Hello,

Our robotics department runs a visitor showroom and a teaching lab. We need a life-size humanoid upper body without a head: a torso on a bar stool, with two powered arms and five-fingered hands. Visitors watch it gesture and pick things up, and students program it. With our partner schools we would take five a year.

Each hand must hold 0.3 kg with the arm stretched out level. Reach from shoulder to fingertip should be at least 600 mm, and every finger and thumb must move by itself. The elbow should manage 50 degrees a second. The shoulder may be slower, but not under 5. Between demonstrations we also want to set the arms wider from the body by hand, and have them stay there.

If power fails, the shoulders must hold. Other joints may sink, but must not tear their wiring. We want a stop button on the robot and a second one beside the operator. Either must cut every drive, and releasing it must not start anything.

With its arms hanging it should be no taller than 1,200 mm. Its feet should stay within a 520 mm square, and it should weigh less than 15 kg. It must pass the usual 10 degree tilt test with both loaded arms held out in front. It works indoors, dry, at 15 to 30 °C, in short sessions.

It has to run from our 7.4 V, 40 A supplies, which have XT60 plugs. The computer link is USB on a six-pole M8 connector, and we also use a wireless game pad. Students will repair it, so drives and wiring must be reachable with hand tools.

We understand that your shop and its suppliers cover casting, moulding, machining, sheet metal, welding, woodwork, several kinds of 3D printing and circuit boards.

Regards,
Robotics showroom and teaching lab

**Design reasoning**

**What a stretched arm asks of its joints**

1. **Loads.** I allow 0.85 kg for shoulder and upper arm, 0.55 for the forearm, 0.27 for the hand and 0.3 for the payload. With the arm level, the shoulder sees 0.85 x 0.11 + 0.55 x 0.34 + 0.27 x 0.57 + 0.3 x 0.58 = 0.61 kg m, or 6.0 N m. The elbow sees 0.55 x 0.125 + 0.27 x 0.35 + 0.3 x 0.365 = 0.27 kg m, or 2.7 N m. With the elbow bent, the upper arm's twist joint can see nearly the same.

2. **Reach.** The lengths are 218 mm to the elbow, 270 to the palm, 103 to the knuckle and 82 of finger: 673 mm. The outer finger joints stay slightly bent when open, which takes off 2 mm.

**A chest of flat plates**

3. A closed printed box would put layer joints across the shoulder loads. I use front and back plates 6 mm thick and 52 mm apart, printed flat in PETG so that the loads run along the layers. Each is two like halves, because a whole plate is 342 mm wide. A sternum and two spacers hold them apart and in line. Each shoulder block hangs between them on an M8 bolt and turns on a steel sleeve.

**Shoulders that hold without power**

4. **Lift.** A strong geared servo on the pivot could carry the arm, but would let it fall when power fails, so it would need a brake. Instead, a 66 x 30 servo turns a screw of 20 mm diameter and 8 mm lead in a swivelling nut. At 70 rpm the nut moves 9.3 mm/s; on the longest lever, 75 mm, that is 7 degrees a second.
   The lever shrinks to 61 mm at 62 degrees of lift. With the arm also set 30 degrees wider it is nearly level, and the pivot sees about 7.8 N m: 7.8 / 0.061 = 128 N in the screw. The current limit allows 240 N.

5. **Swing.** The same servo drives a single-start worm and a 30-tooth wheel of module 2. That gives 70 / 30 = 2.3 rpm, or 14 degrees a second, with 8 N m rated and 11 at the limit, against 6.0 needed. The 608 bearing takes the worm's thrust, 11 / 0.030 = 367 N at the peak. A floating steel disc between horn and worm keeps side load off the servo.

6. **Width set by hand.** Another motor would add mass out on the arm. A hinge at the shoulder has four holes 15 degrees apart, and a dog-point M8 screw locks it at 0, 15, 30 or 45 degrees. Rubber washers only take out its play.

**Quick joints below the shoulder**

7. **Elbow.** A worm like the shoulder's would turn at 14 degrees a second, which is too slow. A low-geared servo of 11.8 N m stall torque sits on the elbow's axis. It is rated here at 3 N m and limited to 5.9.

8. **Twist.** A 40 x 20 servo, rated at 2.9 N m and limited to 4.9, stands on the arm's axis. Two 6808 bearings, 9.5 mm apart, carry the arm. A steel bar and a brass slider pass on torque only, since the servo can't be set exactly on the bearings' axis.

9. **Going limp.** Both joints sink when power fails. Solid stops end twist at -32 and 112 degrees and elbow at -2 and 86, and the leads are given slack for that travel.

**Five digits and one narrow wrist**

10. A micro servo measures 23 x 12 x 25 mm and a finger is 14.4 mm thick, so the servos can't go in the fingers. Five sit in the forearm and pull 0.7 mm braid on pulleys of 8 mm radius. At the 0.3 A limit a servo gives 0.64 x 0.3 / 0.8 = 0.24 N m, or 30 N in the line. Crossed cords couple the hinges of each digit, and an elastic cord opens it.

11. The lines must pass the wrist's middle, so a sixth micro servo turns a hollow gear with a 9 mm bore. Stops at -62 and 182 degrees keep that servo within 325 degrees of turn, so it knows its position on waking.

**A stool that stays up**

12. With both loaded arms forward and the shoulders low, the centre of gravity lies about 102 mm forward and 700 mm up. Full lift raises the shoulders by 82 mm and the centre of gravity by about 26. Soles that reach 228 mm would then let it tip at atan(126 / 726) = 9.8 degrees, short of the 10 asked. The legs therefore splay by 7.8 degrees and bring the soles out to 250, so it tips at atan(148 / 726) = 11.5 degrees, or atan(148 / 700) = 11.9 with the shoulders low.
   With a 4.5 kg stool the centre of gravity would lie about 118 mm forward and 785 up at full lift, and it would tip near 9.5. The legs and rails are therefore 2 mm steel, and the stool comes to about 6.5 kg. The upper rails lie at 300 mm, so that the hands clear them in the pose drawn.

**Power, stop and wiring**

13. The twenty servos would draw 39.6 A if all stalled: 2 x (3 + 3 + 4 + 5 + 6 x 0.8). The 40 A supply covers that. Bus servos need only three cores each. The main board has ten fused sockets, and a small board in each forearm serves its six micro servos.

14. One loop runs through the stop button on the pedestal and, by two poles of the M8 connector, out to the operator's button. It feeds a self-holding relay. Opening the loop cuts the servo supply, and only a start button on the board restores it.

15. An 11 mm sleeved loom enters each shoulder. There the sleeve ends, and the leads go on through the twist bearings, with slack stored in a bulge on the collar. The supply cores leave through an M16 gland in the base plate, and a clip holds the signal lead.

**Making five a year**

- No piece reaches a count at which a mould makes sense, so most are printed.
- PETG filament: chest, pedestal, worm cases, wheels and lift screws. The screws and wheels are solid.
- Tough resin: arms, hands, worms and lift nuts, where walls are thin and details small.
- Bearing seats and journals are printed 0.3 mm full a side, then bored, turned or milled.
- Steel sheet is laser cut; the legs are folded, the aprons rolled, and the frame is welded and powder coated. Rails are sawn tube.
- The plywood seat and acetal base plate are routed.
- Steel and brass serve the couplings, whose small faces slide under load.
- Bought: servos, bearings, potentiometers, connectors, both stop buttons, pins and screws.

**Assembly and service**

1. Weld and coat the stool; fit feet and seat. Screw the pedestal to the base plate and bolt it down.
2. Build each shoulder block: bearings, wheel, worm, servo, lid, then lift drive.
3. Lay both blocks between the chest plates; fit pivot bolts, lift sensors and board.
4. Pin the fingers, build wrists and forearms, and thread the lines.
5. Build twist and elbow, and plug in the looms.
6. Close the upper arms, screw on the forearms, then close forearms and palms. Screw the shoulder necks to the worm wheels, hang the arms on them, and fit the cheeks and lock screws.

Forearm shells and palm covers unscrew and lift off over strung cords. The back plates come off to free the shoulder blocks.

**Check against the brief**

- 0.3 kg with the arm level: met by calculation at swing (6.0 of 8 N m). To be tested at twist (2.7 of 2.9) and elbow (2.7 of 3), whose margins are thin for estimated masses. Missed for steady holding at full lift, where the screw needs 128 N against about 120 N rated. The controller therefore switches the lift servo off once the arm is still and leaves the load to the screw's friction, provided that this passes its test below. Until then the miss stays open. Grip is to be tested.
- Reach: met, 671 mm against 600.
- Each digit by itself: met, with ten servos and a closing line from each.
- Elbow speed: met by calculation; 120 degrees a second free, about 90 at a quarter of stall, against 50. Shoulder speed: met by calculation; 7 and 14 lightly loaded, about 6 and 12 with the loaded arm level, against 5.
- Arms set wider by hand: met, in four settings, with a hex key for the lock screw, whose 5.5 mm steel dog sits in a hole and doesn't rely on friction.
- Shoulders hold without power: to be tested, since it rests on friction in greased threads. The screw locks only above a friction coefficient of about 0.10 and the worm above 0.12, near what greased plastic gives. A drive that slips needs a power-off brake, which isn't in the model.
- Wiring safe when limp: to be tested; the stops are set to end the travel within the leads' slack.
- Stop buttons: to be tested. The robot carries one. The operator's comes with it, latching and normally closed, in a box on a 2 m lead that plugs in between the M8 connector and the computer's lead and passes the USB through. The model shows neither this box nor the main board's relay, fuses and start button, which must be drawn before release.
- Height: met, 1,056 mm of 1,200. Feet: met, 503 mm square of 520.
- Mass: the allowance is 11.8 kg with a 4.5 kg stool. The heavier and wider stool of 6.5 kg brings it to about 13.8. That is only 8% under the limit, on estimated masses; to be weighed.
- Tilt: met by calculation, with about 11.5 degrees at full lift and 11.9 with the shoulders low. To be tested, since the masses are estimated.
- Supply, USB and game pad: met. All servos stalled, the electronics and the stop loop take 39.6 + 0.15 + 0.02 = 39.77 A of 40, through an XT60; USB has four of the M8 connector's six poles, and the pad's receiver its own socket.
- Short sessions at 15 to 30 °C: to be tested, since holding an arm out warms the servos.
- Hand-tool repair: met, though glued joints don't come apart, and reaching the wrist servo means taking the hand off and restringing its lines.

**Weak spots still open:** the lift servo's own bearing takes the screw's thrust, up to 240 N. That must be checked against the servo's axial limit; if it is too much, the cradle needs a thrust bearing. The printed worm drives will wear. Turning the wrist twists the five lines together, which adds friction, so grip must be tested at both ends of its travel; if it is weak there, the fingers' 0.3 A limit must rise. The wear can't be left at that, since stripped teeth would drop a raised arm: before release, a run under full load must show how many swings the teeth last. Since prints differ, the controller counts each arm's swings and bars the drive at half that number until worm and wheel are replaced.

design.py (build123d, millimetres) builds the pieces and their assembly, and ends with product, the parts list, where each made piece names the folder of its shop programs. Part 1 of 4:

FILE: design.py
"""Dual-arm humanoid torso on a bar stool: printed chest, arms and tendon hands, twenty bus servos. Its back faces -y."""

import functools
from collections import defaultdict
from math import acos, asin, atan, atan2, copysign, cos, degrees, hypot, pi, radians, sin, sqrt, tan

from build123d import *


LIFT = {"right": 26, "left": 17}
TWIST_IN = {"right": 104, "left": 94}
ELBOW = {"right": 14, "left": 25.5}
WRIST = {"right": -58, "left": -11}
CURL = {"right": 14, "left": 10}
THUMB_CURL = 23

# ---- Ranges
LIFT_RANGE, SWING_RANGE, SPREAD_RANGE, TWIST_RANGE, ELBOW_RANGE, WRIST_RANGE = (10, 62), (-30, 150), 45, (-30, 110), (0, 85), (-60, 180)  # the palm is up at 0 and down at 180
CURL_RANGE, THUMB_RANGE = (0, 80), (10, 60)
TWIST_STOPS, ELBOW_STOPS, WRIST_STOPS = (-32, 112), (-2, 86), (-62, 182)  # these three go limp without power, and have hard stops just past each end

# ---- Fits and screws
PLAY, SLIP, LEAD_IN = 0.3, 0.15, 0.5  # a side where prints run; a side where they only fit together; chamfer
PRESS, GLUE, SPIGOT_PLAY = 0.05, 0.1, 0.4  # on the diameter: interference of a bearing; play of a glued seat; play of a spigot that screws then clamp
FIT_STOCK = 0.3  # a side: bearing seats and journals are printed full, then bored or milled to size
PILOT = {2.2: 1.7, 2.9: 2.3, 3.5: 2.8, 4.2: 3.3}  # for tapping screws
CLEAR = {2: 2.3, 2.2: 2.5, 2.9: 3.2, 3: 3.4, 3.5: 3.9, 4: 4.5, 4.2: 4.6, 6: 6.6, 8: 8.4}
HEAD_ROOM = {2: 4.4, 2.2: 4.6, 2.9: 6.2, 3: 6.2, 3.5: 7.4, 4: 7.6, 4.2: 9, 6: 11}
SCREW_HEADS = {"TAPPING": {2.2: (4.2, 1.8), 2.9: (5.5, 2.4), 3.5: (6.6, 2.9), 4.2: (8, 3.5)}, "ISO4762": {2: (3.8, 2), 3: (5.5, 3), 4: (7, 4), 6: (10, 6)}, "ISO4017": {8: (13, 5.3)}}
NUTS, WASHERS = {4: (7, 3.2), 6: (10, 5.2), 8: (13, 6.8)}, {4: (4.3, 12, 1), 6: (6.4, 12, 1.6), 8: (8.4, 16, 1.6)}
BEARINGS = {"6808": (40, 44.5, 52, 7), "6802": (15, 17.9, 24, 5), "6803": (17, 19.9, 26, 5), "688": (8, 10.6, 16, 5), "608": (8, 12.5, 22, 7)}  # bore, inner ring, outside, width

# ---- Stool
SEAT_W, SEAT_R, APRON_TOP, APRON_H, APRON_T = 300, 25, 760, 30, 2
WOOD_T, SEAT_TOP, SEAT_PLATE_T, SEAT_WINDOW = 15, 763, 1.5, 176
SPLAY, LEG_CORNER, LEG_T, LEG_BEND_R, LEG_NOSE = 7.8, 244.2, 2, 2, 12  # the faces' lean; where they meet on the floor; the flat between the folds
LEG_FLANGE, LEG_TOE, LEG_TAPER, LEG_START = 21, 7.5, 115, 4.6
RAIL_H, RAIL_W, RAIL_T, RAIL_R, RAIL_Z, RAIL_SHORT = 16, 10, 2, 2.5, (220, 300), 13
FOOT_D, FOOT_H, FOOT_AT = 31, 12, 236
STUD_X, STUD_Z = 68, 740  # two bolts for a backrest
BASE_W, BASE_T, BASE_BOLT, BASE_SINK = 226, 15, 98, 8
GLAND_AT, GLAND_THREAD, GLAND_HOLE, GLAND_L, HEAD_POCKET = (-70, -70), (16, 1.5, 8), 24, 25, 5  # the supply lead's gland, M16 of EN 60423, hangs from the base plate through the seat
CLIP_AT, CLIP_TURN, CLIP_REACH, CLIP_T = (66, -101), -38, 9, 1.2  # the signal lead's clip: its screw, and from there to the lead

# ---- Chest: x from the middle, z from the pivot bolts, y from the plane between the plates
CHEST_Y, PIVOT_X, PIVOT_Z, PLATE_T, PLATE_GAP, LUG_R = 32, 157, 992, 6, 52, 14
INSIDE, OUTSIDE = PLATE_GAP / 2, PLATE_GAP / 2 + PLATE_T
PLATE_FOOT = -160
BACK_OUTLINE = [(0, 64), (18, 64, 60), (46, 55, 60), (72, 47, 40), (106, 47, 5), (133, 19, 4), (PIVOT_X, LUG_R), (PIVOT_X, -LUG_R), (127, -LUG_R, 3),
                (127, -63, 5), (96, -65, 30), (64, -84, 6), (50, -84, 5), (42, -100, 10), (40, PLATE_FOOT, 4), (0, PLATE_FOOT)]
FRONT_OUTLINE = [(0, 16), (140, 16, 20), (PIVOT_X, LUG_R), (PIVOT_X, -LUG_R), (127, -LUG_R, 3), (127, -63, 5), (60, -100, 12), (40, PLATE_FOOT, 4), (0, PLATE_FOOT)]
WINDOW_W, WINDOW_Z, RIB_T, TAB_Z, TAB_H, TAB_L = 48, (-72, 20), 7, (3, -30, -64), 12, 4
NECK_SLOT, EYE = (22, 29, 34, 53), [(49, -19, 5), (60, 20, 7), (76, 18, 7), (76, -15, 6)]
SPACER_AT, SPACER_W, SPACER_H = (101, -1), 13, 11
PLATE_SCREW_X, PLATE_SCREW_Z = 17, (-109, -134, -149)
PEDESTAL_Z = SEAT_TOP + BASE_T
LEDGE = PIVOT_Z + PLATE_FOOT - PEDESTAL_Z
PEDESTAL_FOOT = [(0, 42, -46), (LEDGE, 47, -38)]  # height, half width, back face
PEDESTAL_NECK = [(LEDGE, 47, -INSIDE), (73, 55, -INSIDE), (93, 35, -INSIDE), (115, 32, -INSIDE)]
PEDESTAL_WALL, PEDESTAL_SCREWS = 3.5, [(x, y) for x in (-30, 30) for y in (-35, 15)]
STOP_Z, STOP_D = 25, 22  # the 22 mm panel cut-out of IEC 60947-5-1
BOARD_W, BOARD_H, BOARD_T, BOARD_R, BOARD_Z, BOARD_HOLES, POST_L, POST_D, POST_PEG = 72, 52, 1.6, 2, -110, (31, 21), 34, 9, 6
HEADER_X, HEADER_PITCH, PLUG, LATCH = {"left": -18, "right": -0.8}, 9.6, (9.9, 4.4, 17.6), 3  # Molex Micro-Fit 3.0, three poles
SUPPLY_AT, POWER_PLUG, PAD_AT, USB_PLUG_AT = (17.3, 9.5), (15.6, 8.2, 18), (31.5, -6), (17, -22)
XT60_PITCH, XT60_HOLE, STOP_AT, FAR_STOP_AT, STOP_LEAD_AT, STOP_LEAD_HOLE = 7.2, 4.5, (31, 13.4), (31, 6.6), (13, -86), 8
PH_PITCH, PH_ENDS, PH_T, PH_H = 2, 1.9, 4.5, 8  # JST PH, for the signals and the micro servos
CHANNELS = ("twist", "elbow", "forearm", "swing", "lift")
RECEIVER, RECEIVER_AT, RECEIVER_TILT = (50, 54, 11), (37, -3), 12

# ---- Servos: z along the output, 0 at its top; the case runs toward +x
LARGE = dict(ends=(-15.5, 50.5), w=30, top=-8, lugs=(-21.5, -18), bottom=-64, holes=(-19.5, 54.5), rows=(-8.5, 8.5), hole=4, ear=4, lead=-58)  # 66 x 30 case
STANDARD = dict(ends=(-10, 30), w=20, top=-7, lugs=(-18, -15.5), bottom=-47, holes=(-14, 34), rows=(-5, 5), hole=3.4, ear=3, lead=-42)  # 40 x 20 case
MICRO = dict(ends=(-6, 17), w=12, top=-2.5, lugs=(-10, -8.5), bottom=-27.5, holes=(-8.5, 19.5), rows=(0,), hole=2.4, ear=2, lead=-26.5)  # 23 x 12 case
BAND_Z, BAND_T, GROMMET, LEAD_ROOM = (-55, -27), 1.5, 2.5, 4.3  # the lead folds down beside its grommet to pass a window
HORN_D, HORN_T, HORN_PCD, FLANGE_T = 33, 4, 26, 4
TWIST_HORN_D, TWIST_PCD, MICRO_HORN_D, MICRO_HORN_T, MICRO_PCD, MICRO_SHAFT, MICRO_PILOT = 20, 14, 13, 2, 8, 5, 3.5  # the servos' own round horns
POT_D, POT_H, POT_SHAFT, POT_FLAT, POT_L = 13, 6, 4, 3, 8  # the flat turns the shaft; a dab of silicone takes up its play
POT_LUG, POT_ROOM = (5, 9, 2), 0.5  # the terminals' lug: width, reach, thickness; room all round a lift potentiometer, which rides on its shaft

# ---- Lift: the nut swivels in the chest, the cradle on the shoulder block
NUT_AT, NUT_W, NUT_H, STUB_D, STUB_PLAY, STUB_OUT = (88, -30), 30, 20, 16, 0.2, 10
SCREW_D, SCREW_LEAD, SCREW_DEPTH, SCREW_START, SCREW_L = 20, 8, 2.5, 8, 110
CRADLE_AT, CRADLE_W, CRADLE_Z, CRADLE_HORN, ARM_T, ARM_R, PIN_D = (-66, -90), 39, (-10.5, 16.5), 43, 5.5, 19, (14, 10)
SENSOR_D, SENSOR_H, CAP_T, CAP_SINK, SENSOR_SCREWS, SENSOR_TURN = 30, 17, 6, 3.8, 23, 35

# ---- Shoulder block: x outward and z up from the pivot bolt
SHOULDER_X, SHOULDER_Z, WORM_X = 78, -51, -13
WORM_M, WHEEL_TEETH, WORM_D, WHEEL_W, WORM_L, BACKLASH = 2, 30, 16, 16, 38, 0.5
WORM_Y = (WORM_M * WHEEL_TEETH + WORM_D) / 2
CASE_X, CASE_Y, CASE_Z, CASE_BOSS, CASE_END, HINGE_D, PIVOT_HOLE = (-28, 4), (-62, 38), (-89.5, -15), 68, 21, 22, 12.3
SLEEVE_D, SLEEVE_WALL = 12, 2  # steel tube that the pivot bolt clamps between the plates
WHEEL_D = WORM_M * (WHEEL_TEETH + 3)  # over the corners of its throat
WORM_HORN, WORM_FLOAT, HORN_ROOM, WORM_SEAT, WORM_FOOT, WORM_NUT, WHEEL_SEAT, HUB_END = -82, 0.5, 36, -27, -77, -73, 12, 22  # its 608 stands on the seat, its 6802 starts at the foot
COUPLING_D, COUPLING_T, COUPLING_SLIDE, TANG, TANG_PLAY, HEAD_SLOT = 32, 4, 0.8, 10, 0.2, 5.9  # the floating disc between horn and worm; how far it slides each way
WORM_CAP_HALF, WORM_CAP_SINK, WORM_CAP_SCREWS = 12.2, 2.4, [(x, y) for x in (-11.5, 11.5) for y in (-8.5, 8.5)]
CASE_PAD, CASE_PAD_H, GREASE_PORT, VENT = (-56, -38, -74, -23, 6), 1.5, (-46, -47), (-43, -32)  # beside the worm, on the lid's side: y, z and corner radius; y, z
ARM_WINDOW = [(-39, -49, 2), (-56, -66, 2), (-39, -76, 2)]
LID_T, LID_SCREWS, LID_BACK = 5, [(y, z) for y in (-15, 15) for z in (-16, -85)], 2
HUB_SQUARE, HUB_KEY, HUB_PCD, HUB_PILOT = 18, 5, 30, 15
KEY_PLAY, KEY_BAND = 0.2, 0.13  # the neck's square key is a push fit in the wheel, and both are gauged to this, plus or minus

# ---- Shoulder and upper arm: z up from the shoulder's centre
BARREL_R, BARREL_EDGE, BARREL_W, SKIRT_R, SKIRT_Z, BARREL_WALL, CAP_W, CAP_WALL = 35, 29, 62, 38, -42.5, 4, 42, 2
CHEEK_R, CHEEK_T, CHEEK_RINGS, CHEEK_ARM, CHEEK_SCREWS, CHEEK_PEGS, CHEEK_PEG_D = 31, 10, (12, 19), 17, (-50, -41.5), (-45, 11), 7
NECK_OVAL, NECK_UNDER, NECK_FLOOR = (38, 34), -22, 7
SPIGOT, STOP_R, STOP_PEG, SPREAD_STOPS = (14, 24, 3), 20, 5, (-1, SPREAD_RANGE + 1)  # the ring that a cheek turns on, and the peg that stops it just past the outer lock holes
FRICTION_D, FRICTION_T, FRICTION_ROOM, FLANK_GAP = (48, 57), 1.5, 0.85, 0.5  # a cheek's screw squeezes only its rubber washer, which takes the play out
LOCK_ANGLE, LOCK_STEP, LOCK_D, LOCK_PITCH, LOCK_L, LOCK_DOG, LOCK_HOLE, LOCK_DEPTH, LOCK_NUT = 138, 15, 8, 1.25, 16, (5.5, 4.3), 5.6, 8, (13, 4, 40.4)  # ISO 4028 screw; nut: flats, height, seat
TWIST_SEATS, TWIST_TUBE, TWIST_DRAW, HUB_T, HUB_SCREW_PCD, TWIST_HORN = (-51, -60.5), 57, 0.2, 3, 33, -61  # the hub draws the two bearings together, back to back
BAR, SLIDER, SLIDER_SLOT, SLIDE_PLAY, TWIST_FLOAT = (16, 5), (26, 16, 12), 8.5, 0.05, 0.7  # square and thick; long, wide and high; the servo may sit 0.53 off the bearings' axis
SLIDER_POCKET, POCKET_PLAY, LOOM_SLOT = (2.6, -48.5), 0.2, (7, -20, -10.5)  # corner radius and floor; on its width, before the bearings are pressed on; half width, from, to
RING_TOP, RING_END, COLLAR_END, COLLAR_OVAL, RING_SCREW_R, HOOD = -43, -53, -82, (38, 41, 2.2), 32.5, (-48, 32, 9, 22)
HOOD_NOSE, HOOD_FLARE, HOOD_BLEND, HOOD_EDGE = 25, 24, 14, 2.5  # its width at the tip, its flanks' angle, their blends into the collar, its lower edge
RING_SCREW_ANGLES, RING_TAB_T = (50, 140, 243, 320), 5
TWIST_PIN, TWIST_PIN_R, TWIST_PIN_TIP, TWIST_GROOVE_MID = (5, 12), 31, -39, 45  # a dowel ISO 2338 in the twist ring runs in a groove under the barrel
TWIST_RIB_R, TWIST_RIB_W, TWIST_RIB_TOP, TWIST_RIB_BEYOND = 30, 9, -36, 5  # the rib over that groove, and the degrees that it runs on past each end
UPPER_ARM, ARM_WALL, ARM_SEAM = 218, 2.2, (-132, 0.8, 0.4)  # the seam's height, width and depth
INLINE_X, INLINE_Y, INLINE_Z, RACK_Z = {"twist": 13, "elbow": -13}, -20, (-137, -112), (-120, -116)  # where these two servos plug into the loom
UPPER_ROWS = [(COLLAR_END, 37.5, 41, 2.25), (-100, 33, 42, 2.6), (-130, 23.5, 42, 4.5), (-160, 22, 42, 6), (-UPPER_ARM, 22, 42, 6)]  # z, half x, half y, fullness
ARM_HALF, ARM_SCREW_Z, ARM_BOLT_Z, ARM_BOLT_Y, TAB_Y = 42, -96, -137, (-33, 30.5), (30.4, 37.5)
ELBOW_R, ELBOW_BARREL, ELBOW_HORN, ELBOW_SCREW, ELBOW_CABLE_Y, ELBOW_SLOT, IDLER_DEPTH = 30, 29, 35, (21.5, -3), 25, 8.5, 5.2
STOP_LUG_R, STOP_LUG_ANGLES, STOP_LUG_H, STOP_POCKET = (18.5, 27), (70, 110), 3.8, 4.2  # a lug on each flat runs in a pocket of the cheek; one alone bears the servo's peak at 9 MPa

# ---- Forearm: z up from the elbow's axis
ELBOW_NECK, ELBOW_BASE, BAND_END, LIP_END, ELBOW_SCREWS = 21, -45, -59, -72, [(-12, -32.5), (12, -32.5), (0, -39)]
CUFF_TOP, CUFF_END, FRAME_END, FOREARM = -167, -254, -177, 270
BAND_OVAL, CUFF_OVAL, SHELL_WALL, CUFF_WALL = (26, 42, 4.5), (24.5, 34, 3), 2.2, 2
FORE_ROWS = [(BAND_END, *BAND_OVAL), (-110, 25.5, 38.5, 3.8), (CUFF_TOP, *CUFF_OVAL)]
CUFF_ROWS = [(CUFF_TOP, *CUFF_OVAL), (-179, 24.5, 33.9, 3), (-221, 24.1, 29.5, 2.5), (CUFF_END, 23.8, 26.5, 2.2)]
BED_SCREW_Z, CUFF_SCREW_Z, WRIST_SCREW_Z, RING_SCREW_Z = -52, -172, -221, -261
BAND_SCREW, SHELL_SCREW = (18.5, 8, -54.5), (25.1, 8, -66)  # under the head, on the +x side
PRY_NOTCH = (4, BAND_END - 1)  # across, z; at the top of each seam
LOW_SHELL_ANGLE, LOW_SHELL_Z = 42, -163
BED_T, BED_HALF, BED_OPENING, GUIDE_Z = 8, (36, 27), (26, -90), (-165, -160)
BED = {"little": (1, -19.5, -114), "middle": (1, 0, -114), "thumb": (1, 19.5, -114), "ring": (-1, -10, -148), "index": (-1, 10, -148)}  # face of the bed, y, z
ARM_BOARD_W, ARM_BOARD_H, ARM_BOARD_Z, ARM_BOARD_HOLES, INLET_AT = 66, 20, -82, [(-29.5, 2), (29.5, 2)], (0, 5)
SOCKETS, SOCKET_PITCH, SOCKET_Y = ("wrist", "index", "thumb", "middle", "little", "ring"), 9.2, -5.5
GUIDE_X, GUIDE_SQUEEZE, PULLEY_D, PULLEY_R, PULLEY_H, PULLEY_GROOVE, PULLEY_FLOOR = 15.4, 0.36, 18, 8, 6, 1.5, 3
WRIST_M, WRIST_TEETH, PINION_TEETH, PINION_W, PINION_ANGLE, GEAR_Z, WRIST_SEATS, TENDON_BORE = 1, 20, 15, 6, 70, (-210.5, -204), (-217, -252), 9  # from stop to stop the servo turns 325 degrees, so no two places read alike
PINION_CLEAR, WRIST_FLANGE = 1, 6  # from the pinion's end to the boss under the gear's teeth; the housing's lower flange
STOP_PIN, STOP_PIN_R, STOP_PIN_TIP, STOP_GROOVE_MID = (3, 10), 17.5, -251.2, 270  # a dowel ISO 2338 in the wrist ring runs in a groove of that flange
WRIST_TOP, WRIST_TUBE, SHAFT_FLATS, SHAFT_END, RING_OVAL, PALM_SCREWS = -212, 32, 15, -267, (21, 25.5, 2.2), (8, 16)
RING_SLIP, SHAFT_RELIEF = 0.03, 0.3  # on the diameter: a journal that slides into its bearing; the shaft beside a journal

# ---- Right hand: z up from the palm's top, x toward its back, y toward the thumb
PALM_ROWS = [(0, *RING_OVAL, 0, 0), (-20, 19.5, 32, 2.4, 1, -2.5), (-45, 17, 37, 2.8, 2.5, -6.5), (-75, 14, 38, 3.4, 4, -10), (-103, 10, 36.5, 5, 5, -12), (-112, 9, 36, 5, 5, -12)]  # then the middle's x, y
THENAR_ROWS = [(-3, 13, 15, 2.2, -4, 4), (-20, 20, 19, 2.2, -9, 9), (-38, 23, 18, 2.2, -17, 15), (-52, 22, 14, 2.4, -27, 21), (-68, 15, 11.5, 2.6, -44, 26)]
WEB_ROWS = [(-36, 12, 10, 2.2, -10, 12), (-52, 19, 13.5, 2.2, -8, 12), (-63, 16, 13, 2.2, -5.5, 11.5), (-73, 12, 12, 2.2, -3.5, 11), (-88, 6, 8, 2.2, 1, 11)]  # from the thumb's ball to the index
PALM_HOLLOW = (60, 1.2, -12, -52)  # radius, depth, y, z
PALM_WALL, PALM_ROOM, COVER_X, COVER_LIP, COVER_SCREW, COVER_TAB = 2.5, (-72, -11), 3, 12.5, (-0.5, -45), (4, 4.5)  # x, z; half height, thickness
COVER_GAPS = (0.1, 0.4)  # between palm and cover: along the parting, and at its two steps
COMB_X, COMB_Z, COMB_PITCH, COMB_T = (5, 11, 14), -22, 7.5, 2.5  # its back, the cords, the teeth's tips
FINGER_X, FINGER_Y, FINGER_PITCH = 5, -12, 17.5
KNUCKLE_Z = {"little": -88, "ring": -98, "middle": -103, "index": -103}
FINGER_R, FINGER_W, ROOT_TONGUE, TONGUE, TENDON_R = 7.2, (15.5, 14.6, 14), 12, 7, 5
TENDON_D, TENDON_HOLE, LANE = 0.7, 1.3, 1.5  # braid; the closing line runs on one side of the middle, the knotted cords on the other
LIP_R, LIP_BEYOND, TIP_KNOT = 2.5, 3, 6.8  # the closing line's rounded lips; how far past a hinge's rim they start, and its knot lies
ANCHOR_X, ANCHOR_R, THROAT = {"palm": 2.5, "link": 0.8, "thumb": -3}, 1.5, (5.5, 30, 6)  # where a crossed cord leaves a fork, over what radius; its throat's depth, flare and radius
ELASTIC_D, ELASTIC_END, ELASTIC_BORE = 3, -57, 4.4  # shock cord, stretched by half to 6 N: 30 N mm at the knuckle, against 9 of the finger's weight
KNURL_D, KNURL_L, PUNCH_HOLE, KNOT_POCKET = 2.13, 2.5, 1.4, 3.2
HINGE_PIN, PIN_HOLE, PIN_SPANS = 2, 2.05, {"little": (-14, 9), "ring": (-14, 9), "index": (-26.5, 14)}  # the index's pin carries the middle finger too
PROXIMAL, SHORT_PROXIMAL, MIDDLE, TIP = 38, 32, 22, 22
THUMB_AT, THUMB_TURN, THUMB_TILT, THUMB_R, THUMB_W, THUMB_BASE, THUMB_TIP, THUMB_TENDON = (-39, 25, -54), 165, 38, 9, (19, 18), 30, 24, 6.5
FORK_END, HEEL_PAST = 0.55, 2  # a fork's back wall ends this share of the radius before its pin; the next link's heel meets it so many degrees past open
SECOND_JOINT, THIRD_JOINT, THUMB_JOINT = 12, 10, -15  # angle with the knuckle straight; from there a crossed cord turns each as far as the hinge before it

ADD, CUT, KEEP = Mode.ADD, Mode.SUBTRACT, Mode.INTERSECT
FACING = {"x": Plane.YZ, "y": Plane.XZ, "z": Plane.XY}
ALONG = {"x": Vector(1, 0, 0), "y": Vector(0, 1, 0), "z": Vector(0, 0, 1)}
FAR = 400


# ================================================================ Sketches and features

def polar(r, angle):
    return r * cos(radians(angle)), r * sin(radians(angle))


def ring_of(d, count=4, start=0):
    return [polar(d / 2, start + 360 * k / count) for k in range(count)]


def disc(d, *spots):
    with BuildSketch() as sketch:
        with Locations(*(spots or [(0, 0)])):
            Circle(d / 2)
    return sketch.sketch


def outline(*corners):
    """A polygon; a corner's third number rounds it."""
    area = sum(a[0] * b[1] - a[1] * b[0] for a, b in zip(corners, corners[1:] + corners[:1]))
    face = Face(Wire.make_polygon([c[:2] for c in corners[::1 if area > 0 else -1]]))
    for u, v, *r in corners:
        if r and r[0]:
            face = face.fillet_2d(r[0], [face.vertices().sort_by_distance((u, v, 0))[0]])
    return Sketch([face])


def oblong(u0, u1, v0, v1, r=0):
    return outline((u0, v0, r), (u1, v0, r), (u1, v1, r), (u0, v1, r))


def hexagon(across, at=(0, 0)):
    return outline(*[(at[0] + u, at[1] + v) for u, v in ring_of(across / cos(pi / 6), 6)])


def flatted(d, across):
    return disc(d) & oblong(-across / 2, across / 2, -d, d)


def d_shape(d, across):
    return disc(d) & oblong(-d, across - d / 2, -d, d)


def arc_slot(r, width, start, end):
    with BuildSketch() as sketch:
        SlotArc(Edge.make_three_point_arc(*[polar(r, a) for a in (start, (start + end) / 2, end)]), width)
    return sketch.sketch


def sector(inner, outer, start, end):
    return (disc(2 * outer) - disc(2 * inner)) & outline((0, 0), *[polar(FAR, start + (end - start) * k / 3) for k in range(4)])


def oval_point(angle, a, b, n):
    """Where a ray from the middle meets an oval of half widths a, b and fullness n (2 is an ellipse)."""
    return polar(((abs(cos(radians(angle))) / a) ** n + (abs(sin(radians(angle))) / b) ** n) ** (-1 / n), angle)


def oval(a, b, n, x=0, y=0, wall=0):
    unit = [oval_point(15 + 11.25 * k + 3.75, 1, 1, n) for k in range(32)]
    rim = Edge.make_spline([(x + (a - wall) * u, y + (b - wall) * v) for u, v in unit], periodic=True, parameters=list(range(33)))
    return Face(Wire([rim]))


def between(rows, z):
    """The row at z, on smooth curves through the given rows that never overshoot them."""
    k = max([0] + [i for i in range(len(rows) - 1) if rows[i][0] >= z])
    rate = lambda i: [(q - p) / (rows[i + 1][0] - rows[i][0]) for p, q in zip(rows[i], rows[i + 1])]
    slope = lambda i: [2 * p * q / (p + q) if p * q > 0 else 0 for p, q in zip(rate(max(i - 1, 0)), rate(min(i, len(rows) - 2)))]
    h = rows[k + 1][0] - rows[k][0]
    t = (z - rows[k][0]) / h
    return [(1 + 2 * t) * (1 - t) ** 2 * a + t * (1 - t) ** 2 * h * p + t * t * (3 - 2 * t) * b + t * t * (t - 1) * h * q for a, b, p, q in zip(rows[k], rows[k + 1], slope(k), slope(k + 1))]


def skin(rows, top=None, end=None, wall=0, count=10):
    """A smooth solid down z through rows of ovals; with a wall, the room inside it."""
    top, end = rows[0][0] if top is None else top, rows[-1][0] if end is None else end
    levels = [between(rows, top + (end - top) * k / (count - 1)) for k in range(count)]
    return Solid.make_loft([oval(*row[1:], wall=wall).outer_wire().moved(Pos(0, 0, row[0])) for row in levels])


def pad(sketch, axis, a, b, mode=ADD, at=Location()):
    """Extrudes a sketch from a to b along an axis. Its coordinates are y z, x z or x y."""
    faces = [at * (Pos(ALONG[axis] * min(a, b)) * FACING[axis].location) * face for face in sketch.faces()]
    extrude(faces, abs(b - a), dir=way(at, ALONG[axis]), mode=mode)


def boss(axis, d, a, b, *spots):
    pad(disc(d, *spots), axis, a, b)


def bore(axis, d, a, b, *spots, at=Location()):
    pad(disc(d, *spots), axis, a, b, CUT, at)


def block(x0, x1, y0, y1, z0, z1, mode=ADD, at=Location()):
    pad(oblong(x0, x1, y0, y1), "z", z0, z1, mode, at)


def turned(axis, profile, mode=ADD, at=Location()):
    """Revolves a profile of (diameter, place along the axis, corner radius)."""
    plane = {"x": Plane.YX, "y": Plane.XY, "z": Plane.XZ}[axis]
    face = at * plane.location * outline(*[(d / 2, *rest) for d, *rest in profile]).face()
    revolve(face, Axis(at.position, way(at, ALONG[axis])), mode=mode)


def seat(axis, d, mouth, floor, at=Location()):
    """A round seat with a lead-in at its mouth."""
    turned(axis, [(0, mouth), (d + 2 * LEAD_IN, mouth), (d, mouth + copysign(LEAD_IN, floor - mouth)), (d, floor), (0, floor)], CUT, at)


def peg(axis, d, root, tip, at=Location()):
    """A round peg or spigot with a lead-in at its tip."""
    turned(axis, [(0, root), (d, root), (d, tip - copysign(LEAD_IN, tip - root)), (d - 2 * LEAD_IN, tip), (0, tip)], ADD, at)


def housing_seat(bearing):
    """Diameter and depth of the seat that a bearing is pressed into."""
    return BEARINGS[bearing][2] - PRESS, BEARINGS[bearing][3]


def sunk(axis, screw, face, floor, end, *spots, at=Location()):
    """A counterbore from face to floor, and its clearance hole on to end."""
    bore(axis, HEAD_ROOM[screw], face, floor, *spots, at=at)
    bore(axis, CLEAR[screw], floor, end, *spots, at=at)


def spot(frame, *point):
    return (frame * Pos(*point)).position


def way(frame, direction):
    return spot(frame, Vector(direction)) - frame.position


def teeth(module, count, thin, shift=0):
    """Involute teeth of 20 degrees, the first on +x; thin is taken off each tooth's thickness."""
    pitch, angle = module * count / 2, radians(20)
    base, tip, root = pitch * cos(angle), pitch + module * (1 + shift), pitch - module * (1.25 - shift)
    involute = lambda a: tan(a) - a
    half = lambda r: degrees((pi * module / 2 + 2 * shift * module * tan(angle) - thin) / (2 * pitch) + involute(angle) - involute(acos(min(base / r, 1))))
    radii = [root + (tip - root) * k / 5 for k in range(6)]
    edges = []
    for k in range(count):
        mid, step = 360 * k / count, 360 / count
        edges += [Edge.make_spline([polar(r, mid - half(r)) for r in radii]), Edge.make_line(polar(tip, mid - half(tip)), polar(tip, mid + half(tip))),
                  Edge.make_spline([polar(r, mid + half(r)) for r in radii[::-1]]), Edge.make_line(polar(root, mid + half(root)), polar(root, mid + step - half(root)))]
    return Face(Wire(edges))


def helix_turns(section, lead, start, count):
    """Turns of a right-hand thread; section is (radius, z) about the thread's middle, which crosses +x at z = start."""
    turn = Solid.sweep(Plane.XZ * outline(*section).face(), Wire([Edge.make_helix(lead, lead, section[0][0])]), is_frenet=True)
    return [turn.moved(Pos(0, 0, start + k * lead)) for k in range(count)]


def trapezium(r0, w0, r1, w1):
    return [(r0, -w0 / 2), (r1, -w1 / 2), (r1, w1 / 2), (r0, w0 / 2)]


# ================================================================ Stool

LEG_FOLD = degrees(acos(sin(radians(SPLAY)) ** 2)) / 2  # each of two
LEG_TILT = atan(sqrt(2) * tan(radians(SPLAY)))
LEG_DEPTH = LEG_NOSE / 2 * tan(radians(LEG_FOLD))  # of the nose behind the faces' meeting line
LEG_SETBACK = (LEG_BEND_R + LEG_T) * tan(radians(LEG_FOLD / 2))
SEAT_PLATE_Z = SEAT_TOP - WOOD_T - SEAT_PLATE_T
BASE_BOLTS = [(x * BASE_BOLT, y * BASE_BOLT) for x in (-1, 1) for y in (-1, 1)]
UNDER_PEDESTAL = [(x, y + CHEST_Y) for x, y in PEDESTAL_SCREWS]


def ridge(z):
    """How far the stool's leaning faces lie from its middle, at a height."""
    return LEG_CORNER - z * tan(radians(SPLAY))


def leg_flange():
    """One flange, as (from its fold, along the leg); its top edge lies level under the seat plate."""
    top = lambda s: SEAT_PLATE_Z / cos(LEG_TILT) + LEG_DEPTH * tan(LEG_TILT) + s * sin(radians(SPLAY))
    return [(LEG_SETBACK, LEG_START), (LEG_TOE, LEG_START), (LEG_FLANGE, LEG_TAPER), (LEG_FLANGE, top(LEG_FLANGE)), (LEG_SETBACK, top(0))]


def leg_frame():
    """y up the leg, z from its nose toward the stool's middle."""
    lean = tan(radians(SPLAY))
    up, across = Vector(-lean, -lean, 1), Vector(1, -1, 0)
    return Plane((LEG_CORNER, LEG_CORNER, 0), x_dir=across, z_dir=across.cross(up)).location * Pos(0, 0, LEG_DEPTH)


def leg_section(flange, gap=0):
    def side(offset, r):
        fold = (LEG_NOSE / 2 - offset * tan(radians(LEG_FOLD / 2)), offset, r)
        (u, v), (du, dv) = polar(flange, LEG_FOLD), polar(offset, LEG_FOLD + 90)
        half = [fold, (LEG_NOSE / 2 + u + du, v + dv)]
        return [(-x, *rest) for x, *rest in half[::-1]] + half

    return outline(*side(-gap, LEG_BEND_R + LEG_T + gap), *side(LEG_T + gap, LEG_BEND_R - gap)[::-1])


@functools.cache
def make_leg():
    flange = leg_flange()
    with BuildPart() as leg:
        pad(leg_section(LEG_SETBACK + 0.5), "y", LEG_START, flange[-1][1])
        for side in (-1, 1):
            pad(outline(*[(side * s, y) for s, y in flange]), "z", 0, LEG_T, at=Pos(side * LEG_NOSE / 2, 0, 0) * Rot(0, -side * LEG_FOLD, 0))
    return leg.part


def rail_length(z):
    return round(2 * (ridge(z) - RAIL_SHORT))


def rail(z):
    with BuildPart() as tube:
        pad(oblong(-RAIL_W / 2, RAIL_W / 2, -RAIL_H / 2, RAIL_H / 2, RAIL_R) - oblong(RAIL_T - RAIL_W / 2, RAIL_W / 2 - RAIL_T, RAIL_T - RAIL_H / 2, RAIL_H / 2 - RAIL_T, RAIL_R - RAIL_T),
            "x", -rail_length(z) / 2, rail_length(z) / 2)
    return tube.part


@functools.cache
def make_lower_rail():
    return rail(RAIL_Z[0])


@functools.cache
def make_upper_rail():
    return rail(RAIL_Z[1])


def seat_shape(inset):
    half = SEAT_W / 2 - inset
    return oblong(-half, half, -half, half, SEAT_R - inset)


@functools.cache
def make_apron():
    with BuildPart() as apron:
        pad((seat_shape(0) - seat_shape(APRON_T)) & oblong(-FAR, FAR, -FAR, 0), "z", 0, APRON_H)
        bore("y", CLEAR[6], -FAR, 0, *[(x, STUD_Z - APRON_TOP + APRON_H) for x in (-STUD_X, STUD_X)])
    return apron.part


@functools.cache
def make_seat_plate():
    with BuildPart() as plate:
        pad(seat_shape(APRON_T + 0.1), "z", 0, SEAT_PLATE_T)
        pad(oblong(-SEAT_WINDOW / 2, SEAT_WINDOW / 2, -SEAT_WINDOW / 2, SEAT_WINDOW / 2, 20), "z", 0, SEAT_PLATE_T, CUT)
        bore("z", CLEAR[6], 0, SEAT_PLATE_T, *BASE_BOLTS)
    return plate.part


@functools.cache
def make_seat():
    with BuildPart() as board:
        pad(seat_shape(APRON_T + 1), "z", 0, WOOD_T)
        bore("z", CLEAR[6], 0, WOOD_T, *BASE_BOLTS)
        bore("z", GLAND_HOLE, 0, WOOD_T, GLAND_AT)
        bore("z", HEAD_ROOM[4.2], WOOD_T - HEAD_POCKET, WOOD_T, *UNDER_PEDESTAL)
    return board.part


@functools.cache
def make_foot():
    on_leg = Pos(-FOOT_AT, -FOOT_AT, 0) * leg_frame()
    with BuildPart() as foot:
        turned("z", [(0, 0), (FOOT_D - 2, 0), (FOOT_D, 1), (FOOT_D, FOOT_H, 3), (0, FOOT_H)])
        pad(leg_section(LEG_TOE + 1.5, 0.1), "y", LEG_START, 2 * FOOT_H, CUT, on_leg)
    return foot.part


# ================================================================ Chest

@functools.cache
def make_base_plate():
    half = BASE_W / 2
    with BuildPart() as base:
        pad(oblong(-half, half, -half, half, 8), "z", 0, BASE_T)
        sunk("z", 6, BASE_T, BASE_T - BASE_SINK, 0, *BASE_BOLTS)
        bore("z", CLEAR[4.2], 0, BASE_T, *UNDER_PEDESTAL)
        bore("z", PILOT[3.5], 0, BASE_T, CLIP_AT)
        bore("z", GLAND_THREAD[0], 0, BASE_T, GLAND_AT)
    return base.part


@functools.cache
def make_pedestal():
    def level(z, half, back, side=0, face=0):
        r = 12 - side
        return Pos(0, 0, z) * outline((side - half, back + face, 3), (half - side, back + face, 3), (half - side, INSIDE - face, r), (side - half, INSIDE - face, r)).face()

    wall, low = PEDESTAL_WALL, PEDESTAL_FOOT[0]
    with BuildPart() as pedestal:
        loft([level(*row) for row in PEDESTAL_FOOT], ruled=True)
        loft([level(*row) for row in PEDESTAL_NECK], ruled=True)
        loft([level(*low, wall, wall), level(LEDGE - 14, 45.5, -40, wall, wall), *[level(*row, wall + 1, 8) for row in PEDESTAL_NECK]], ruled=True, mode=CUT)
        for x, y in PEDESTAL_SCREWS:
            corner = oblong(x - 5, x + 10, y - 5, y + 5, 3) if x > 0 else oblong(x - 10, x + 5, y - 5, y + 5, 3)
            pad(corner, "z", 0, 16)
        bore("z", PILOT[4.2], 0, 14, *PEDESTAL_SCREWS)
        bore("y", PILOT[3.5], -INSIDE, INSIDE, *[(x, z + PIVOT_Z - PEDESTAL_Z) for x in (-PLATE_SCREW_X, PLATE_SCREW_X) for z in PLATE_SCREW_Z])
        seat("y", STOP_D + PLAY, INSIDE, INSIDE - 10, Pos(0, 0, STOP_Z))
    return pedestal.part


def chest_plate(corners):
    """What the back and the front plate share."""
    x, z = SPACER_AT
    pad(outline(*corners) + disc(2 * LUG_R, (PIVOT_X, 0)), "y", -PLATE_T / 2, PLATE_T / 2)  # in two like halves, to fit the printer's bed
    through = lambda sketch: pad(sketch, "y", -PLATE_T, PLATE_T, CUT)
    through(disc(CLEAR[8], (PIVOT_X, 0)) + disc(STUB_D, NUT_AT))
    through(oblong(x - SPACER_W / 2, x + SPACER_W / 2, z - SPACER_H / 2, z + SPACER_H / 2))
    for z in TAB_Z:
        through(oblong(WINDOW_W / 2, WINDOW_W / 2 + RIB_T, z - TAB_H / 2, z + TAB_H / 2))
    through(disc(CLEAR[3.5], *[(PLATE_SCREW_X, z) for z in PLATE_SCREW_Z]))
    return through


@functools.cache
def make_back_plate():
    with BuildPart() as plate:
        through = chest_plate(BACK_OUTLINE)
        through(oblong(0, WINDOW_W / 2, *WINDOW_Z))
        through(oblong(*NECK_SLOT, 1.5) + outline(*EYE))
        through(disc(PILOT[2.9], *[(NUT_AT[0] + u, NUT_AT[1] + v) for u, v in ring_of(SENSOR_SCREWS, 2, SENSOR_TURN)]))
        through(disc(STOP_LEAD_HOLE, STOP_LEAD_AT))
        through(disc(POST_PEG + SLIP, *[(BOARD_HOLES[0], BOARD_Z + k * BOARD_HOLES[1]) for k in (-1, 1)]))
    return plate.part


@functools.cache
def make_front_plate():
    with BuildPart() as plate:
        chest_plate(FRONT_OUTLINE)
    return plate.part


@functools.cache
def make_sternum():
    x0, x1, gap = WINDOW_W / 2, WINDOW_W / 2 + RIB_T, SLIP
    low, high = WINDOW_Z[0] - 5, TAB_Z[0] + TAB_H / 2 - gap
    with BuildPart() as sternum:
        block(-x1 + gap, x1 - gap, -INSIDE, INSIDE, low, high)
        block(-x0 - gap, x0 + gap, -INSIDE, INSIDE - 3, WINDOW_Z[0], high, CUT)
        for side in (-1, 1):
            for z in TAB_Z:
                lead, reach = 1, INSIDE + TAB_L
                h = TAB_H / 2 - gap
                tab = outline((-reach + lead, z - h), (reach - lead, z - h), (reach, z - h + lead), (reach, z + h - lead), (reach - lead, z + h), (-reach + lead, z + h), (-reach, z + h - lead), (-reach, z - h + lead))
                pad(tab, "x", side * (x0 + gap), side * (x1 - gap))
    return sternum.part


@functools.cache
def make_spacer():
    w, h = SPACER_W / 2 - SLIP, SPACER_H / 2 - SLIP
    with BuildPart() as spacer:
        block(-w, w, -INSIDE - TAB_L, INSIDE + TAB_L, -h, h)
        chamfer(spacer.edges().filter_by(Axis.Y, reverse=True), LEAD_IN)
        block(-w, w, -INSIDE, INSIDE, -h - 3, h + 3)
    return spacer.part


@functools.cache
def make_pivot_sleeve():
    with BuildPart() as sleeve:
        pad(disc(SLEEVE_D) - disc(CLEAR[8]), "z", 0, PLATE_GAP)
    return sleeve.part


@functools.cache
def make_board_post():
    with BuildPart() as post:
        boss("z", POST_D, 0, POST_L)
        peg("z", POST_PEG, 0, 0.5 - PLATE_T)
        bore("z", PILOT[2.9], POST_L - 10, POST_L)
    return post.part


@functools.cache
def make_servo_board():
    with BuildPart() as board:
        pad(oblong(-BOARD_W / 2, BOARD_W / 2, -BOARD_H / 2, BOARD_H / 2, BOARD_R), "z", 0, BOARD_T)
        bore("z", CLEAR[2.9], 0, BOARD_T, *[(u * BOARD_HOLES[0], v * BOARD_HOLES[1]) for u in (-1, 1) for v in (-1, 1)])
        bore("z", XT60_HOLE, 0, BOARD_T, *[(SUPPLY_AT[0] + k * XT60_PITCH / 2, SUPPLY_AT[1]) for k in (-1, 1)])
    return board.part


def lug_slot():
    """Keeps a potentiometer from turning, by its lug."""
    half = (POT_LUG[0] + GLUE) / 2
    return oblong(-half, half, -POT_LUG[1] - 2 * POT_ROOM, 0)


@functools.cache
def make_sensor_holder():
    with BuildPart() as holder:
        turned("z", [(STUB_D + 2, 0), (SENSOR_D, 0), (SENSOR_D, SENSOR_H - 1), (SENSOR_D - 2, SENSOR_H), (11, SENSOR_H), (11, 4), (STUB_D + 2, 0.5)])
        seat("z", POT_D + 2 * POT_ROOM, SENSOR_H, SENSOR_H - POT_H - POT_ROOM)
        pad(lug_slot(), "z", SENSOR_H - POT_LUG[2] - POT_ROOM, SENSOR_H, CUT)  # along the screw's thrust, so that none of it reaches the potentiometer
        bore("z", CLEAR[2.9], 0, SENSOR_H, *ring_of(SENSOR_SCREWS, 2))
    return holder.part


@functools.cache
def make_sensor_cap():
    with BuildPart() as cap:
        pad(outline((-18, -6, 4), (-6, -12, 4), (6, -12, 4), (18, -6, 4), (18, 9, 5), (-18, 9, 5)), "z", 0, CAP_T)
        sunk("z", 2.9, CAP_T, CAP_T - CAP_SINK, 0, *ring_of(SENSOR_SCREWS, 2))
        pad(oblong(-2.5, 2.5, -14, 4, 2), "z", 0, 4.5, CUT)  # the lead's way out
        bore("z", 4, 0, CAP_T, (0, 1))
        bore("z", POT_D + 2 * POT_ROOM, 0, POT_ROOM)
    return cap.part


# ================================================================ Lift drive

SCREW_FLAT = SCREW_LEAD / 2 - SCREW_DEPTH  # crest and root of the 45 degree thread


@functools.cache
def make_lift_screw():
    r, root = SCREW_D / 2, SCREW_D - 2 * SCREW_DEPTH
    with BuildPart() as screw:
        boss("z", SCREW_D, -SCREW_LEAD, SCREW_L + 2 * SCREW_LEAD)
        groove = trapezium(root / 2, SCREW_FLAT, r + 0.4, SCREW_FLAT + 2 * (SCREW_DEPTH + 0.4))
        for turn in helix_turns(groove, SCREW_LEAD, 0, SCREW_L // SCREW_LEAD + 2):
            add(turn, mode=CUT)
        turned("z", [(0, SCREW_START), (SCREW_D + 2, SCREW_START), (SCREW_D + 2, SCREW_L - 4), (root - 2, SCREW_L), (0, SCREW_L)], KEEP)
        boss("z", SCREW_D + 0.2, FLANGE_T, SCREW_START)
        peg("z", HORN_D, FLANGE_T, 0)
        bore("z", CLEAR[3], 0, FLANGE_T, *ring_of(HORN_PCD))
    return screw.part


@functools.cache
def make_lift_nut():
    root = SCREW_D - 2 * SCREW_DEPTH
    with BuildPart() as nut:  # swivels between the plates on its stubs
        pad(oblong(-NUT_W / 2, NUT_W / 2, -NUT_H / 2, NUT_H / 2, 3), "y", -NUT_W / 2, NUT_W / 2)
        pad(oblong(-NUT_H / 2, NUT_H / 2, -NUT_H / 2, NUT_H / 2, 6), "y", PLAY - INSIDE, INSIDE - PLAY)
        peg("y", STUB_D - STUB_PLAY, 0, OUTSIDE)
        peg("y", STUB_D - STUB_PLAY, 0, -OUTSIDE)
        peg("y", 10, 0, -OUTSIDE - STUB_OUT)
        pad(d_shape(POT_SHAFT + GLUE, POT_FLAT + GLUE), "y", -OUTSIDE - STUB_OUT, -OUTSIDE - 2, CUT)
        ridge_room = trapezium(root / 2 - 0.2, SCREW_FLAT + 2 * (SCREW_DEPTH + 0.2) + 0.6, SCREW_D / 2 + PLAY, SCREW_FLAT + 0.6 - 2 * PLAY)
        bore("z", root + 2 * PLAY + 0.2, -NUT_H, NUT_H)
        for turn in helix_turns(ridge_room, SCREW_LEAD, -2 * SCREW_LEAD, 4):
            add(turn, mode=CUT)
    return nut.part


def servo_holes(size):
    return [(x, y) for x in size["holes"] for y in size["rows"]]


def lead_notch(size):
    return size["w"] / 10 + PLAY


def servo_window(size, gap=PLAY):
    """The room for a servo's case, with a notch for its lead; a micro servo's lead folds away under the case."""
    (x0, x1), half = size["ends"], size["w"] / 2 + gap
    window = oblong(x0 - gap, x1 + gap, -half, half)
    return window if size is MICRO else window + oblong(x0 - GROMMET - LEAD_ROOM, x0, -lead_notch(size), lead_notch(size))


@functools.cache
def make_cradle():
    """z = 0 on its pivot; the servo's case runs toward +x, which is toward the chest."""
    (x0, x1), (z0, z1), top = LARGE["ends"], CRADLE_Z, CRADLE_HORN + LARGE["lugs"][0]
    with BuildPart() as cradle:
        pad(outline((x0 - 9, z0 + 6), (x0 - 3, z0), (x1 + 3, z0), (x1 + 9, z0 + 6), (x1 + 9, top), (x1, top), (x1 - 9, z1), (x0 + 22, z1), (x0 + 13, top), (x0 - 9, top)),
            "y", -CRADLE_W / 2, CRADLE_W / 2)
        pad(servo_window(LARGE), "z", z0, top, CUT)
        block(-FAR, x0, -lead_notch(LARGE), lead_notch(LARGE), z0, z0 + 6, CUT)
        bore("z", PILOT[3.5], top - 12, top, *servo_holes(LARGE))
        for side in (-1, 1):
            seat("y", PIN_D[1] + PLAY, side * CRADLE_W / 2, 0)
    return cradle.part

@functools.cache
def make_cradle_pin():
    with BuildPart() as pin:
        turned("z", [(0, 0), (PIN_D[0] - 1, 0), (PIN_D[0], 0.5), (PIN_D[0], ARM_T), (0, ARM_T)])
        peg("z", PIN_D[1], ARM_T, INSIDE - 0.5 - LARGE["w"] / 2 - 0.5)
    return pin.part


# ================================================================ Swing drive

ON_WHEEL, ON_WORM = Pos(0, 0, SHOULDER_Z), Pos(WORM_X, -WORM_Y, 0)
SWING_SERVO = ON_WORM * Pos(0, 0, WORM_HORN) * Rot(0, 0, 90)
WORM_LEAD, WORM_CAP_Z = pi * WORM_M, WORM_SEAT + BEARINGS["608"][3]
FOOT_SEAT = BEARINGS["6802"][2] + RING_SLIP, WORM_FOOT - PLAY, WORM_FOOT + BEARINGS["6802"][3] + WORM_FLOAT  # diameter, mouth and floor: this bearing slides, so that the 608 alone takes the thrust
DRIVING_HEADS = ring_of(HORN_PCD, 2, 90)


@functools.cache
def make_right_worm_case():
    (x0, x1), (y0, y1), (z0, z1), lugs = CASE_X, CASE_Y, CASE_Z, WORM_HORN + LARGE["lugs"][1]
    outer, width, top, (_, mouth, floor) = *housing_seat("6808"), housing_seat("608"), FOOT_SEAT
    with BuildPart() as case:
        pad(outline((y0, lugs), (-WORM_Y + LARGE["ends"][0] - PLAY, lugs), (-WORM_Y + LARGE["ends"][0] - PLAY, z0), (-WORM_Y + LARGE["ends"][1] + PLAY, z0),
                    (-WORM_Y + LARGE["ends"][1] + PLAY, lugs), (22, lugs), (22, z0 + 3), (y1, z0 + 21, 14), (y1, z1, 18), (y0, z1, 7)), "x", x0, x1)
        pad(outline((x0, y0, 4), (x1, y0, 5), (x1, FAR), (x0, FAR)), "z", -FAR, 0, KEEP)
        turned("x", [(0, x1), (CASE_BOSS, x1), (CASE_BOSS, CASE_END - 2), (CASE_BOSS - 4, CASE_END), (0, CASE_END)], at=ON_WHEEL)
        pad(outline((x0, -34), (x0, -10), (-HINGE_D / 2, 0), (HINGE_D / 2, 0), (CASE_END - 4, -20), (CASE_END - 4, -34)) + disc(HINGE_D), "y", PLAY - INSIDE, INSIDE - PLAY)
        for side in (-1, 1):
            seat("y", PIVOT_HOLE, side * (INSIDE - PLAY), 0)
        seat("x", WHEEL_D + 1, x0, 0, ON_WHEEL)
        turned("x", [(0, 0), (outer + 4, 0), (outer + 1.5, 2), (outer + 1.5, WHEEL_SEAT - 2), (outer, WHEEL_SEAT - 0.5), (outer, WHEEL_SEAT + width), (outer - 4, WHEEL_SEAT + width),
                     (outer - 4, CASE_END), (0, CASE_END)], CUT, ON_WHEEL)
        turned("z", [(0, lugs), (HORN_ROOM, lugs), (HORN_ROOM, mouth), (WORM_D + 7, mouth), (WORM_D + 7, WORM_SEAT - 3), (top[0] - 3.5, WORM_SEAT - 3),
                     (top[0] - 3.5, WORM_SEAT), (0, WORM_SEAT)], CUT, ON_WORM)
        block(-FAR, FAR, -WORM_CAP_HALF - SLIP / 2, WORM_CAP_HALF + SLIP / 2, WORM_CAP_Z, z1, CUT, ON_WORM)
        seat("z", top[0], WORM_CAP_Z, WORM_SEAT, ON_WORM)
        seat("z", *FOOT_SEAT, ON_WORM)
        bore("z", PILOT[2.9], WORM_CAP_Z - 8, WORM_CAP_Z, *WORM_CAP_SCREWS, at=ON_WORM)
        block(-WORM_D / 2 - 3.5, WORM_D / 2 + 3.5, 0, 15, floor, WORM_SEAT - 3, CUT, ON_WORM)  # where worm and wheel meet
        pad(outline((0, floor), (0, floor - 2), (15.5, floor - 2), (15.5, mouth - 2), (21, mouth - 2), (21, floor)), "x", -WORM_D / 2, WORM_D / 2, CUT, ON_WORM)  # blunts the lower seat's wall toward the wheel
        block(x0, x1, -WORM_Y - 12, -WORM_Y + 12, z0, mouth, CUT)  # the horn's windows
        bore("z", PILOT[3.5], LARGE["lugs"][1], LARGE["lugs"][1] + 11, *servo_holes(LARGE), at=SWING_SERVO)
        bore("x", PILOT[2.9], x0, x0 + 11, *LID_SCREWS)
        pad(oblong(*CASE_PAD), "x", x0 - CASE_PAD_H, x0)
        fillet(case.faces().sort_by(Axis.X)[0].edges(), CASE_PAD_H - 0.2)
        bore("x", 5, x0 - CASE_PAD_H, x0 + 1, GREASE_PORT)
        bore("x", 3, x0 - CASE_PAD_H, WORM_X, GREASE_PORT, VENT)
    return case.part


@functools.cache
def make_left_worm_case():
    return mirror(make_right_worm_case(), Plane.XZ)


@functools.cache
def make_worm_cap():
    """z = 0 on the outer ring of the worm's bearing, which it holds down."""
    high, room = CASE_Z[1] - WORM_CAP_Z, HEAD_ROOM[2.9] / 2
    with BuildPart() as cap:
        block(CASE_X[0] - WORM_X, CASE_X[1] - WORM_X, -WORM_CAP_HALF, WORM_CAP_HALF, 0, high)
        chamfer(cap.edges().filter_by(Axis.X).group_by(Axis.Z)[0], LEAD_IN)
        turned("z", [(0, 0), (18.5, 0), (18.5, 1), (13, 1), (13, high), (0, high)], CUT)
        for x, y in WORM_CAP_SCREWS:
            pad(oblong(*sorted((x - copysign(room, x), 3 * x)), *sorted((y - copysign(room, y), 3 * y)), 3), "z", high - WORM_CAP_SINK, high, CUT)
        bore("z", CLEAR[2.9], 0, high, *WORM_CAP_SCREWS)
    return cap.part


@functools.cache
def make_worm_lid():
    x1, x0, (px, pz) = CASE_X[0], CASE_X[0] - LID_T, CRADLE_AT
    face = x0 - LID_BACK
    with BuildPart() as lid:
        pad(disc(72, (0, SHOULDER_Z)) + oblong(-INSIDE + 0.5, INSIDE - 0.5, CASE_Z[0], -11, 5), "x", x0, x1)
        turned("x", [(0, x0), (34, x0), (30, face), (19, face), (19, face - POT_H), (0, face - POT_H)], at=ON_WHEEL)
        peg("x", WHEEL_D + 1 - SPIGOT_PLAY, x1, x1 + 2, ON_WHEEL)
        bore("x", 58, x1, x1 + 2, at=ON_WHEEL)
        arm = outline((x0, -30), (px + polar(ARM_R, 140)[0], pz + polar(ARM_R, 140)[1]), (px + polar(ARM_R, -50)[0], pz + polar(ARM_R, -50)[1]), (x0, -84)) + disc(2 * ARM_R, CRADLE_AT)
        for side in (-1, 1):
            pad(arm - outline(*ARM_WINDOW), "y", side * (INSIDE - 0.5 - ARM_T), side * (INSIDE - 0.5))
        bore("y", PIN_D[0] + SLIP, -INSIDE, INSIDE, CRADLE_AT)
        seat("x", housing_seat("6802")[0], x1, x0, ON_WHEEL)
        bore("x", 20, x0, x0 - 0.6, at=ON_WHEEL)
        bore("x", 8, x0, face, at=ON_WHEEL)
        seat("x", POT_D + GLUE, face - POT_H, face, ON_WHEEL)
        pad(lug_slot(), "x", face - POT_H, face - POT_H + POT_LUG[2] + POT_ROOM, CUT, ON_WHEEL)
        bore("x", CLEAR[2.9], x0, x1, *LID_SCREWS)
    return lid.part


@functools.cache
def make_worm():
    """z = 0 on the horn; the thread's groove crosses +x level with the wheel's axis. It runs in a bearing at each end, of which the upper takes the thrust both ways; its tang takes only torque."""
    mid, top, (journal, *_, width) = SHOULDER_Z - WORM_HORN, WORM_SEAT - WORM_HORN, BEARINGS["608"]
    tip, root, (foot, ring, _, foot_w) = WORM_D + 2 * WORM_M, WORM_D - 2.5 * WORM_M, BEARINGS["6802"]
    shoulder, tang_root = WORM_FOOT + foot_w - WORM_HORN, COUPLING_T + WORM_FLOAT
    gap = lambda r: WORM_LEAD / 2 + BACKLASH / 2 + 2 * (r - WORM_D / 2) * tan(radians(20))
    with BuildPart() as worm:  # one start
        boss("z", tip, mid - 5 * WORM_LEAD, mid + 5 * WORM_LEAD)
        for turn in helix_turns(trapezium(root / 2, gap(root / 2), tip / 2 + 0.4, gap(tip / 2 + 0.4)), WORM_LEAD, mid - 4 * WORM_LEAD, 8):
            add(turn, mode=CUT)
        turned("z", [(0, mid - WORM_L / 2), (root + 2, mid - WORM_L / 2), (tip + 2, mid - WORM_L / 2 + 4.5), (tip + 2, mid + WORM_L / 2 - 2), (root + 2, mid + WORM_L / 2), (0, mid + WORM_L / 2)], KEEP)
        boss("z", ring - 0.4, shoulder, mid - WORM_L / 2)
        peg("z", foot + PRESS, shoulder, WORM_FLOAT)
        for side in (-1, 1):
            flat, lead = side * TANG / 2, side * (TANG / 2 - PLAY)
            pad(outline((lead, WORM_FLOAT), (flat, WORM_FLOAT + PLAY), (flat, tang_root), (side * foot, tang_root), (side * foot, WORM_FLOAT)), "x", -foot, foot, CUT)
        boss("z", root - 0.2, mid + WORM_L / 2, top)
        peg("z", journal - RING_SLIP, top, top + width - PLAY)
        pad(hexagon(NUTS[4][0] + SLIP), "z", 0, WORM_NUT - WORM_HORN, CUT)
        bore("z", 4.2, 0, top + width)  # for the steel screw that is its core and clamps the bearing
    return worm.part


@functools.cache
def make_worm_coupling():
    """An Oldham disc that lies on the horn. It slides one way on two screw heads, 33 N each at the peak, and the other way on the worm's tang, so no side load reaches the servo."""
    long, wide = BEARINGS["6802"][0] / 2 + COUPLING_SLIDE, (TANG + TANG_PLAY) / 2
    with BuildPart() as coupling:
        pad(disc(COUPLING_D) - oblong(-long, long, -wide, wide, 1), "z", 0, COUPLING_T)
        for turn in (0, 180):
            pad(oblong(-HEAD_SLOT / 2, HEAD_SLOT / 2, (HORN_PCD - HEAD_SLOT) / 2 - COUPLING_SLIDE, COUPLING_D, 2.5), "z", 0, COUPLING_T, CUT, Rot(0, 0, turn))
    return coupling.part


def wheel_gap(z):
    """The room between two teeth that the worm's thread sweeps, in a section beside the wheel's middle."""
    tip, pitch = WORM_D / 2 + 1.25 * WORM_M, WORM_M * WHEEL_TEETH / 2
    root, rim, inmost = WORM_Y - sqrt(tip ** 2 - z ** 2), WHEEL_D / 2 + 0.5, max(abs(z), WORM_D / 4)

    def swept(r, side):
        """The furthest angle at which one flank of the thread crosses the wheel's radius r."""
        angles = []
        for reach in (tip - (tip - inmost) * k / 60 for k in range(60)):
            height = WORM_Y - sqrt(reach ** 2 - z ** 2)
            along = side * ((WORM_LEAD + BACKLASH) / 4 - (reach - WORM_D / 2) * tan(radians(20))) + WORM_LEAD * asin(z / reach) / (2 * pi)
            if height <= r:
                angles += [atan2(u, height) - (u - along) / pitch for u in (sqrt(r * r - height * height), -sqrt(r * r - height * height))]
        return degrees(side * max(side * angle for angle in angles))

    left, right = ([(*polar(r, swept(r, side)), z) for r in (root + (rim - root) * k / 8 for k in range(1, 9))] for side in (1, -1))
    foot = [(*polar(min(root, pitch), swept(root, side)), z) for side in (1, -1)]  # runs out square to the faces
    flank = lambda points: Edge.make_spline(points, parameters=list(range(len(points))))
    return Wire([flank(right[::-1]), *[Edge.make_line(*pair) for pair in ((right[0], foot[1]), foot[::-1], (foot[0], left[0]))], flank(left), Edge.make_line(left[-1], right[-1])])
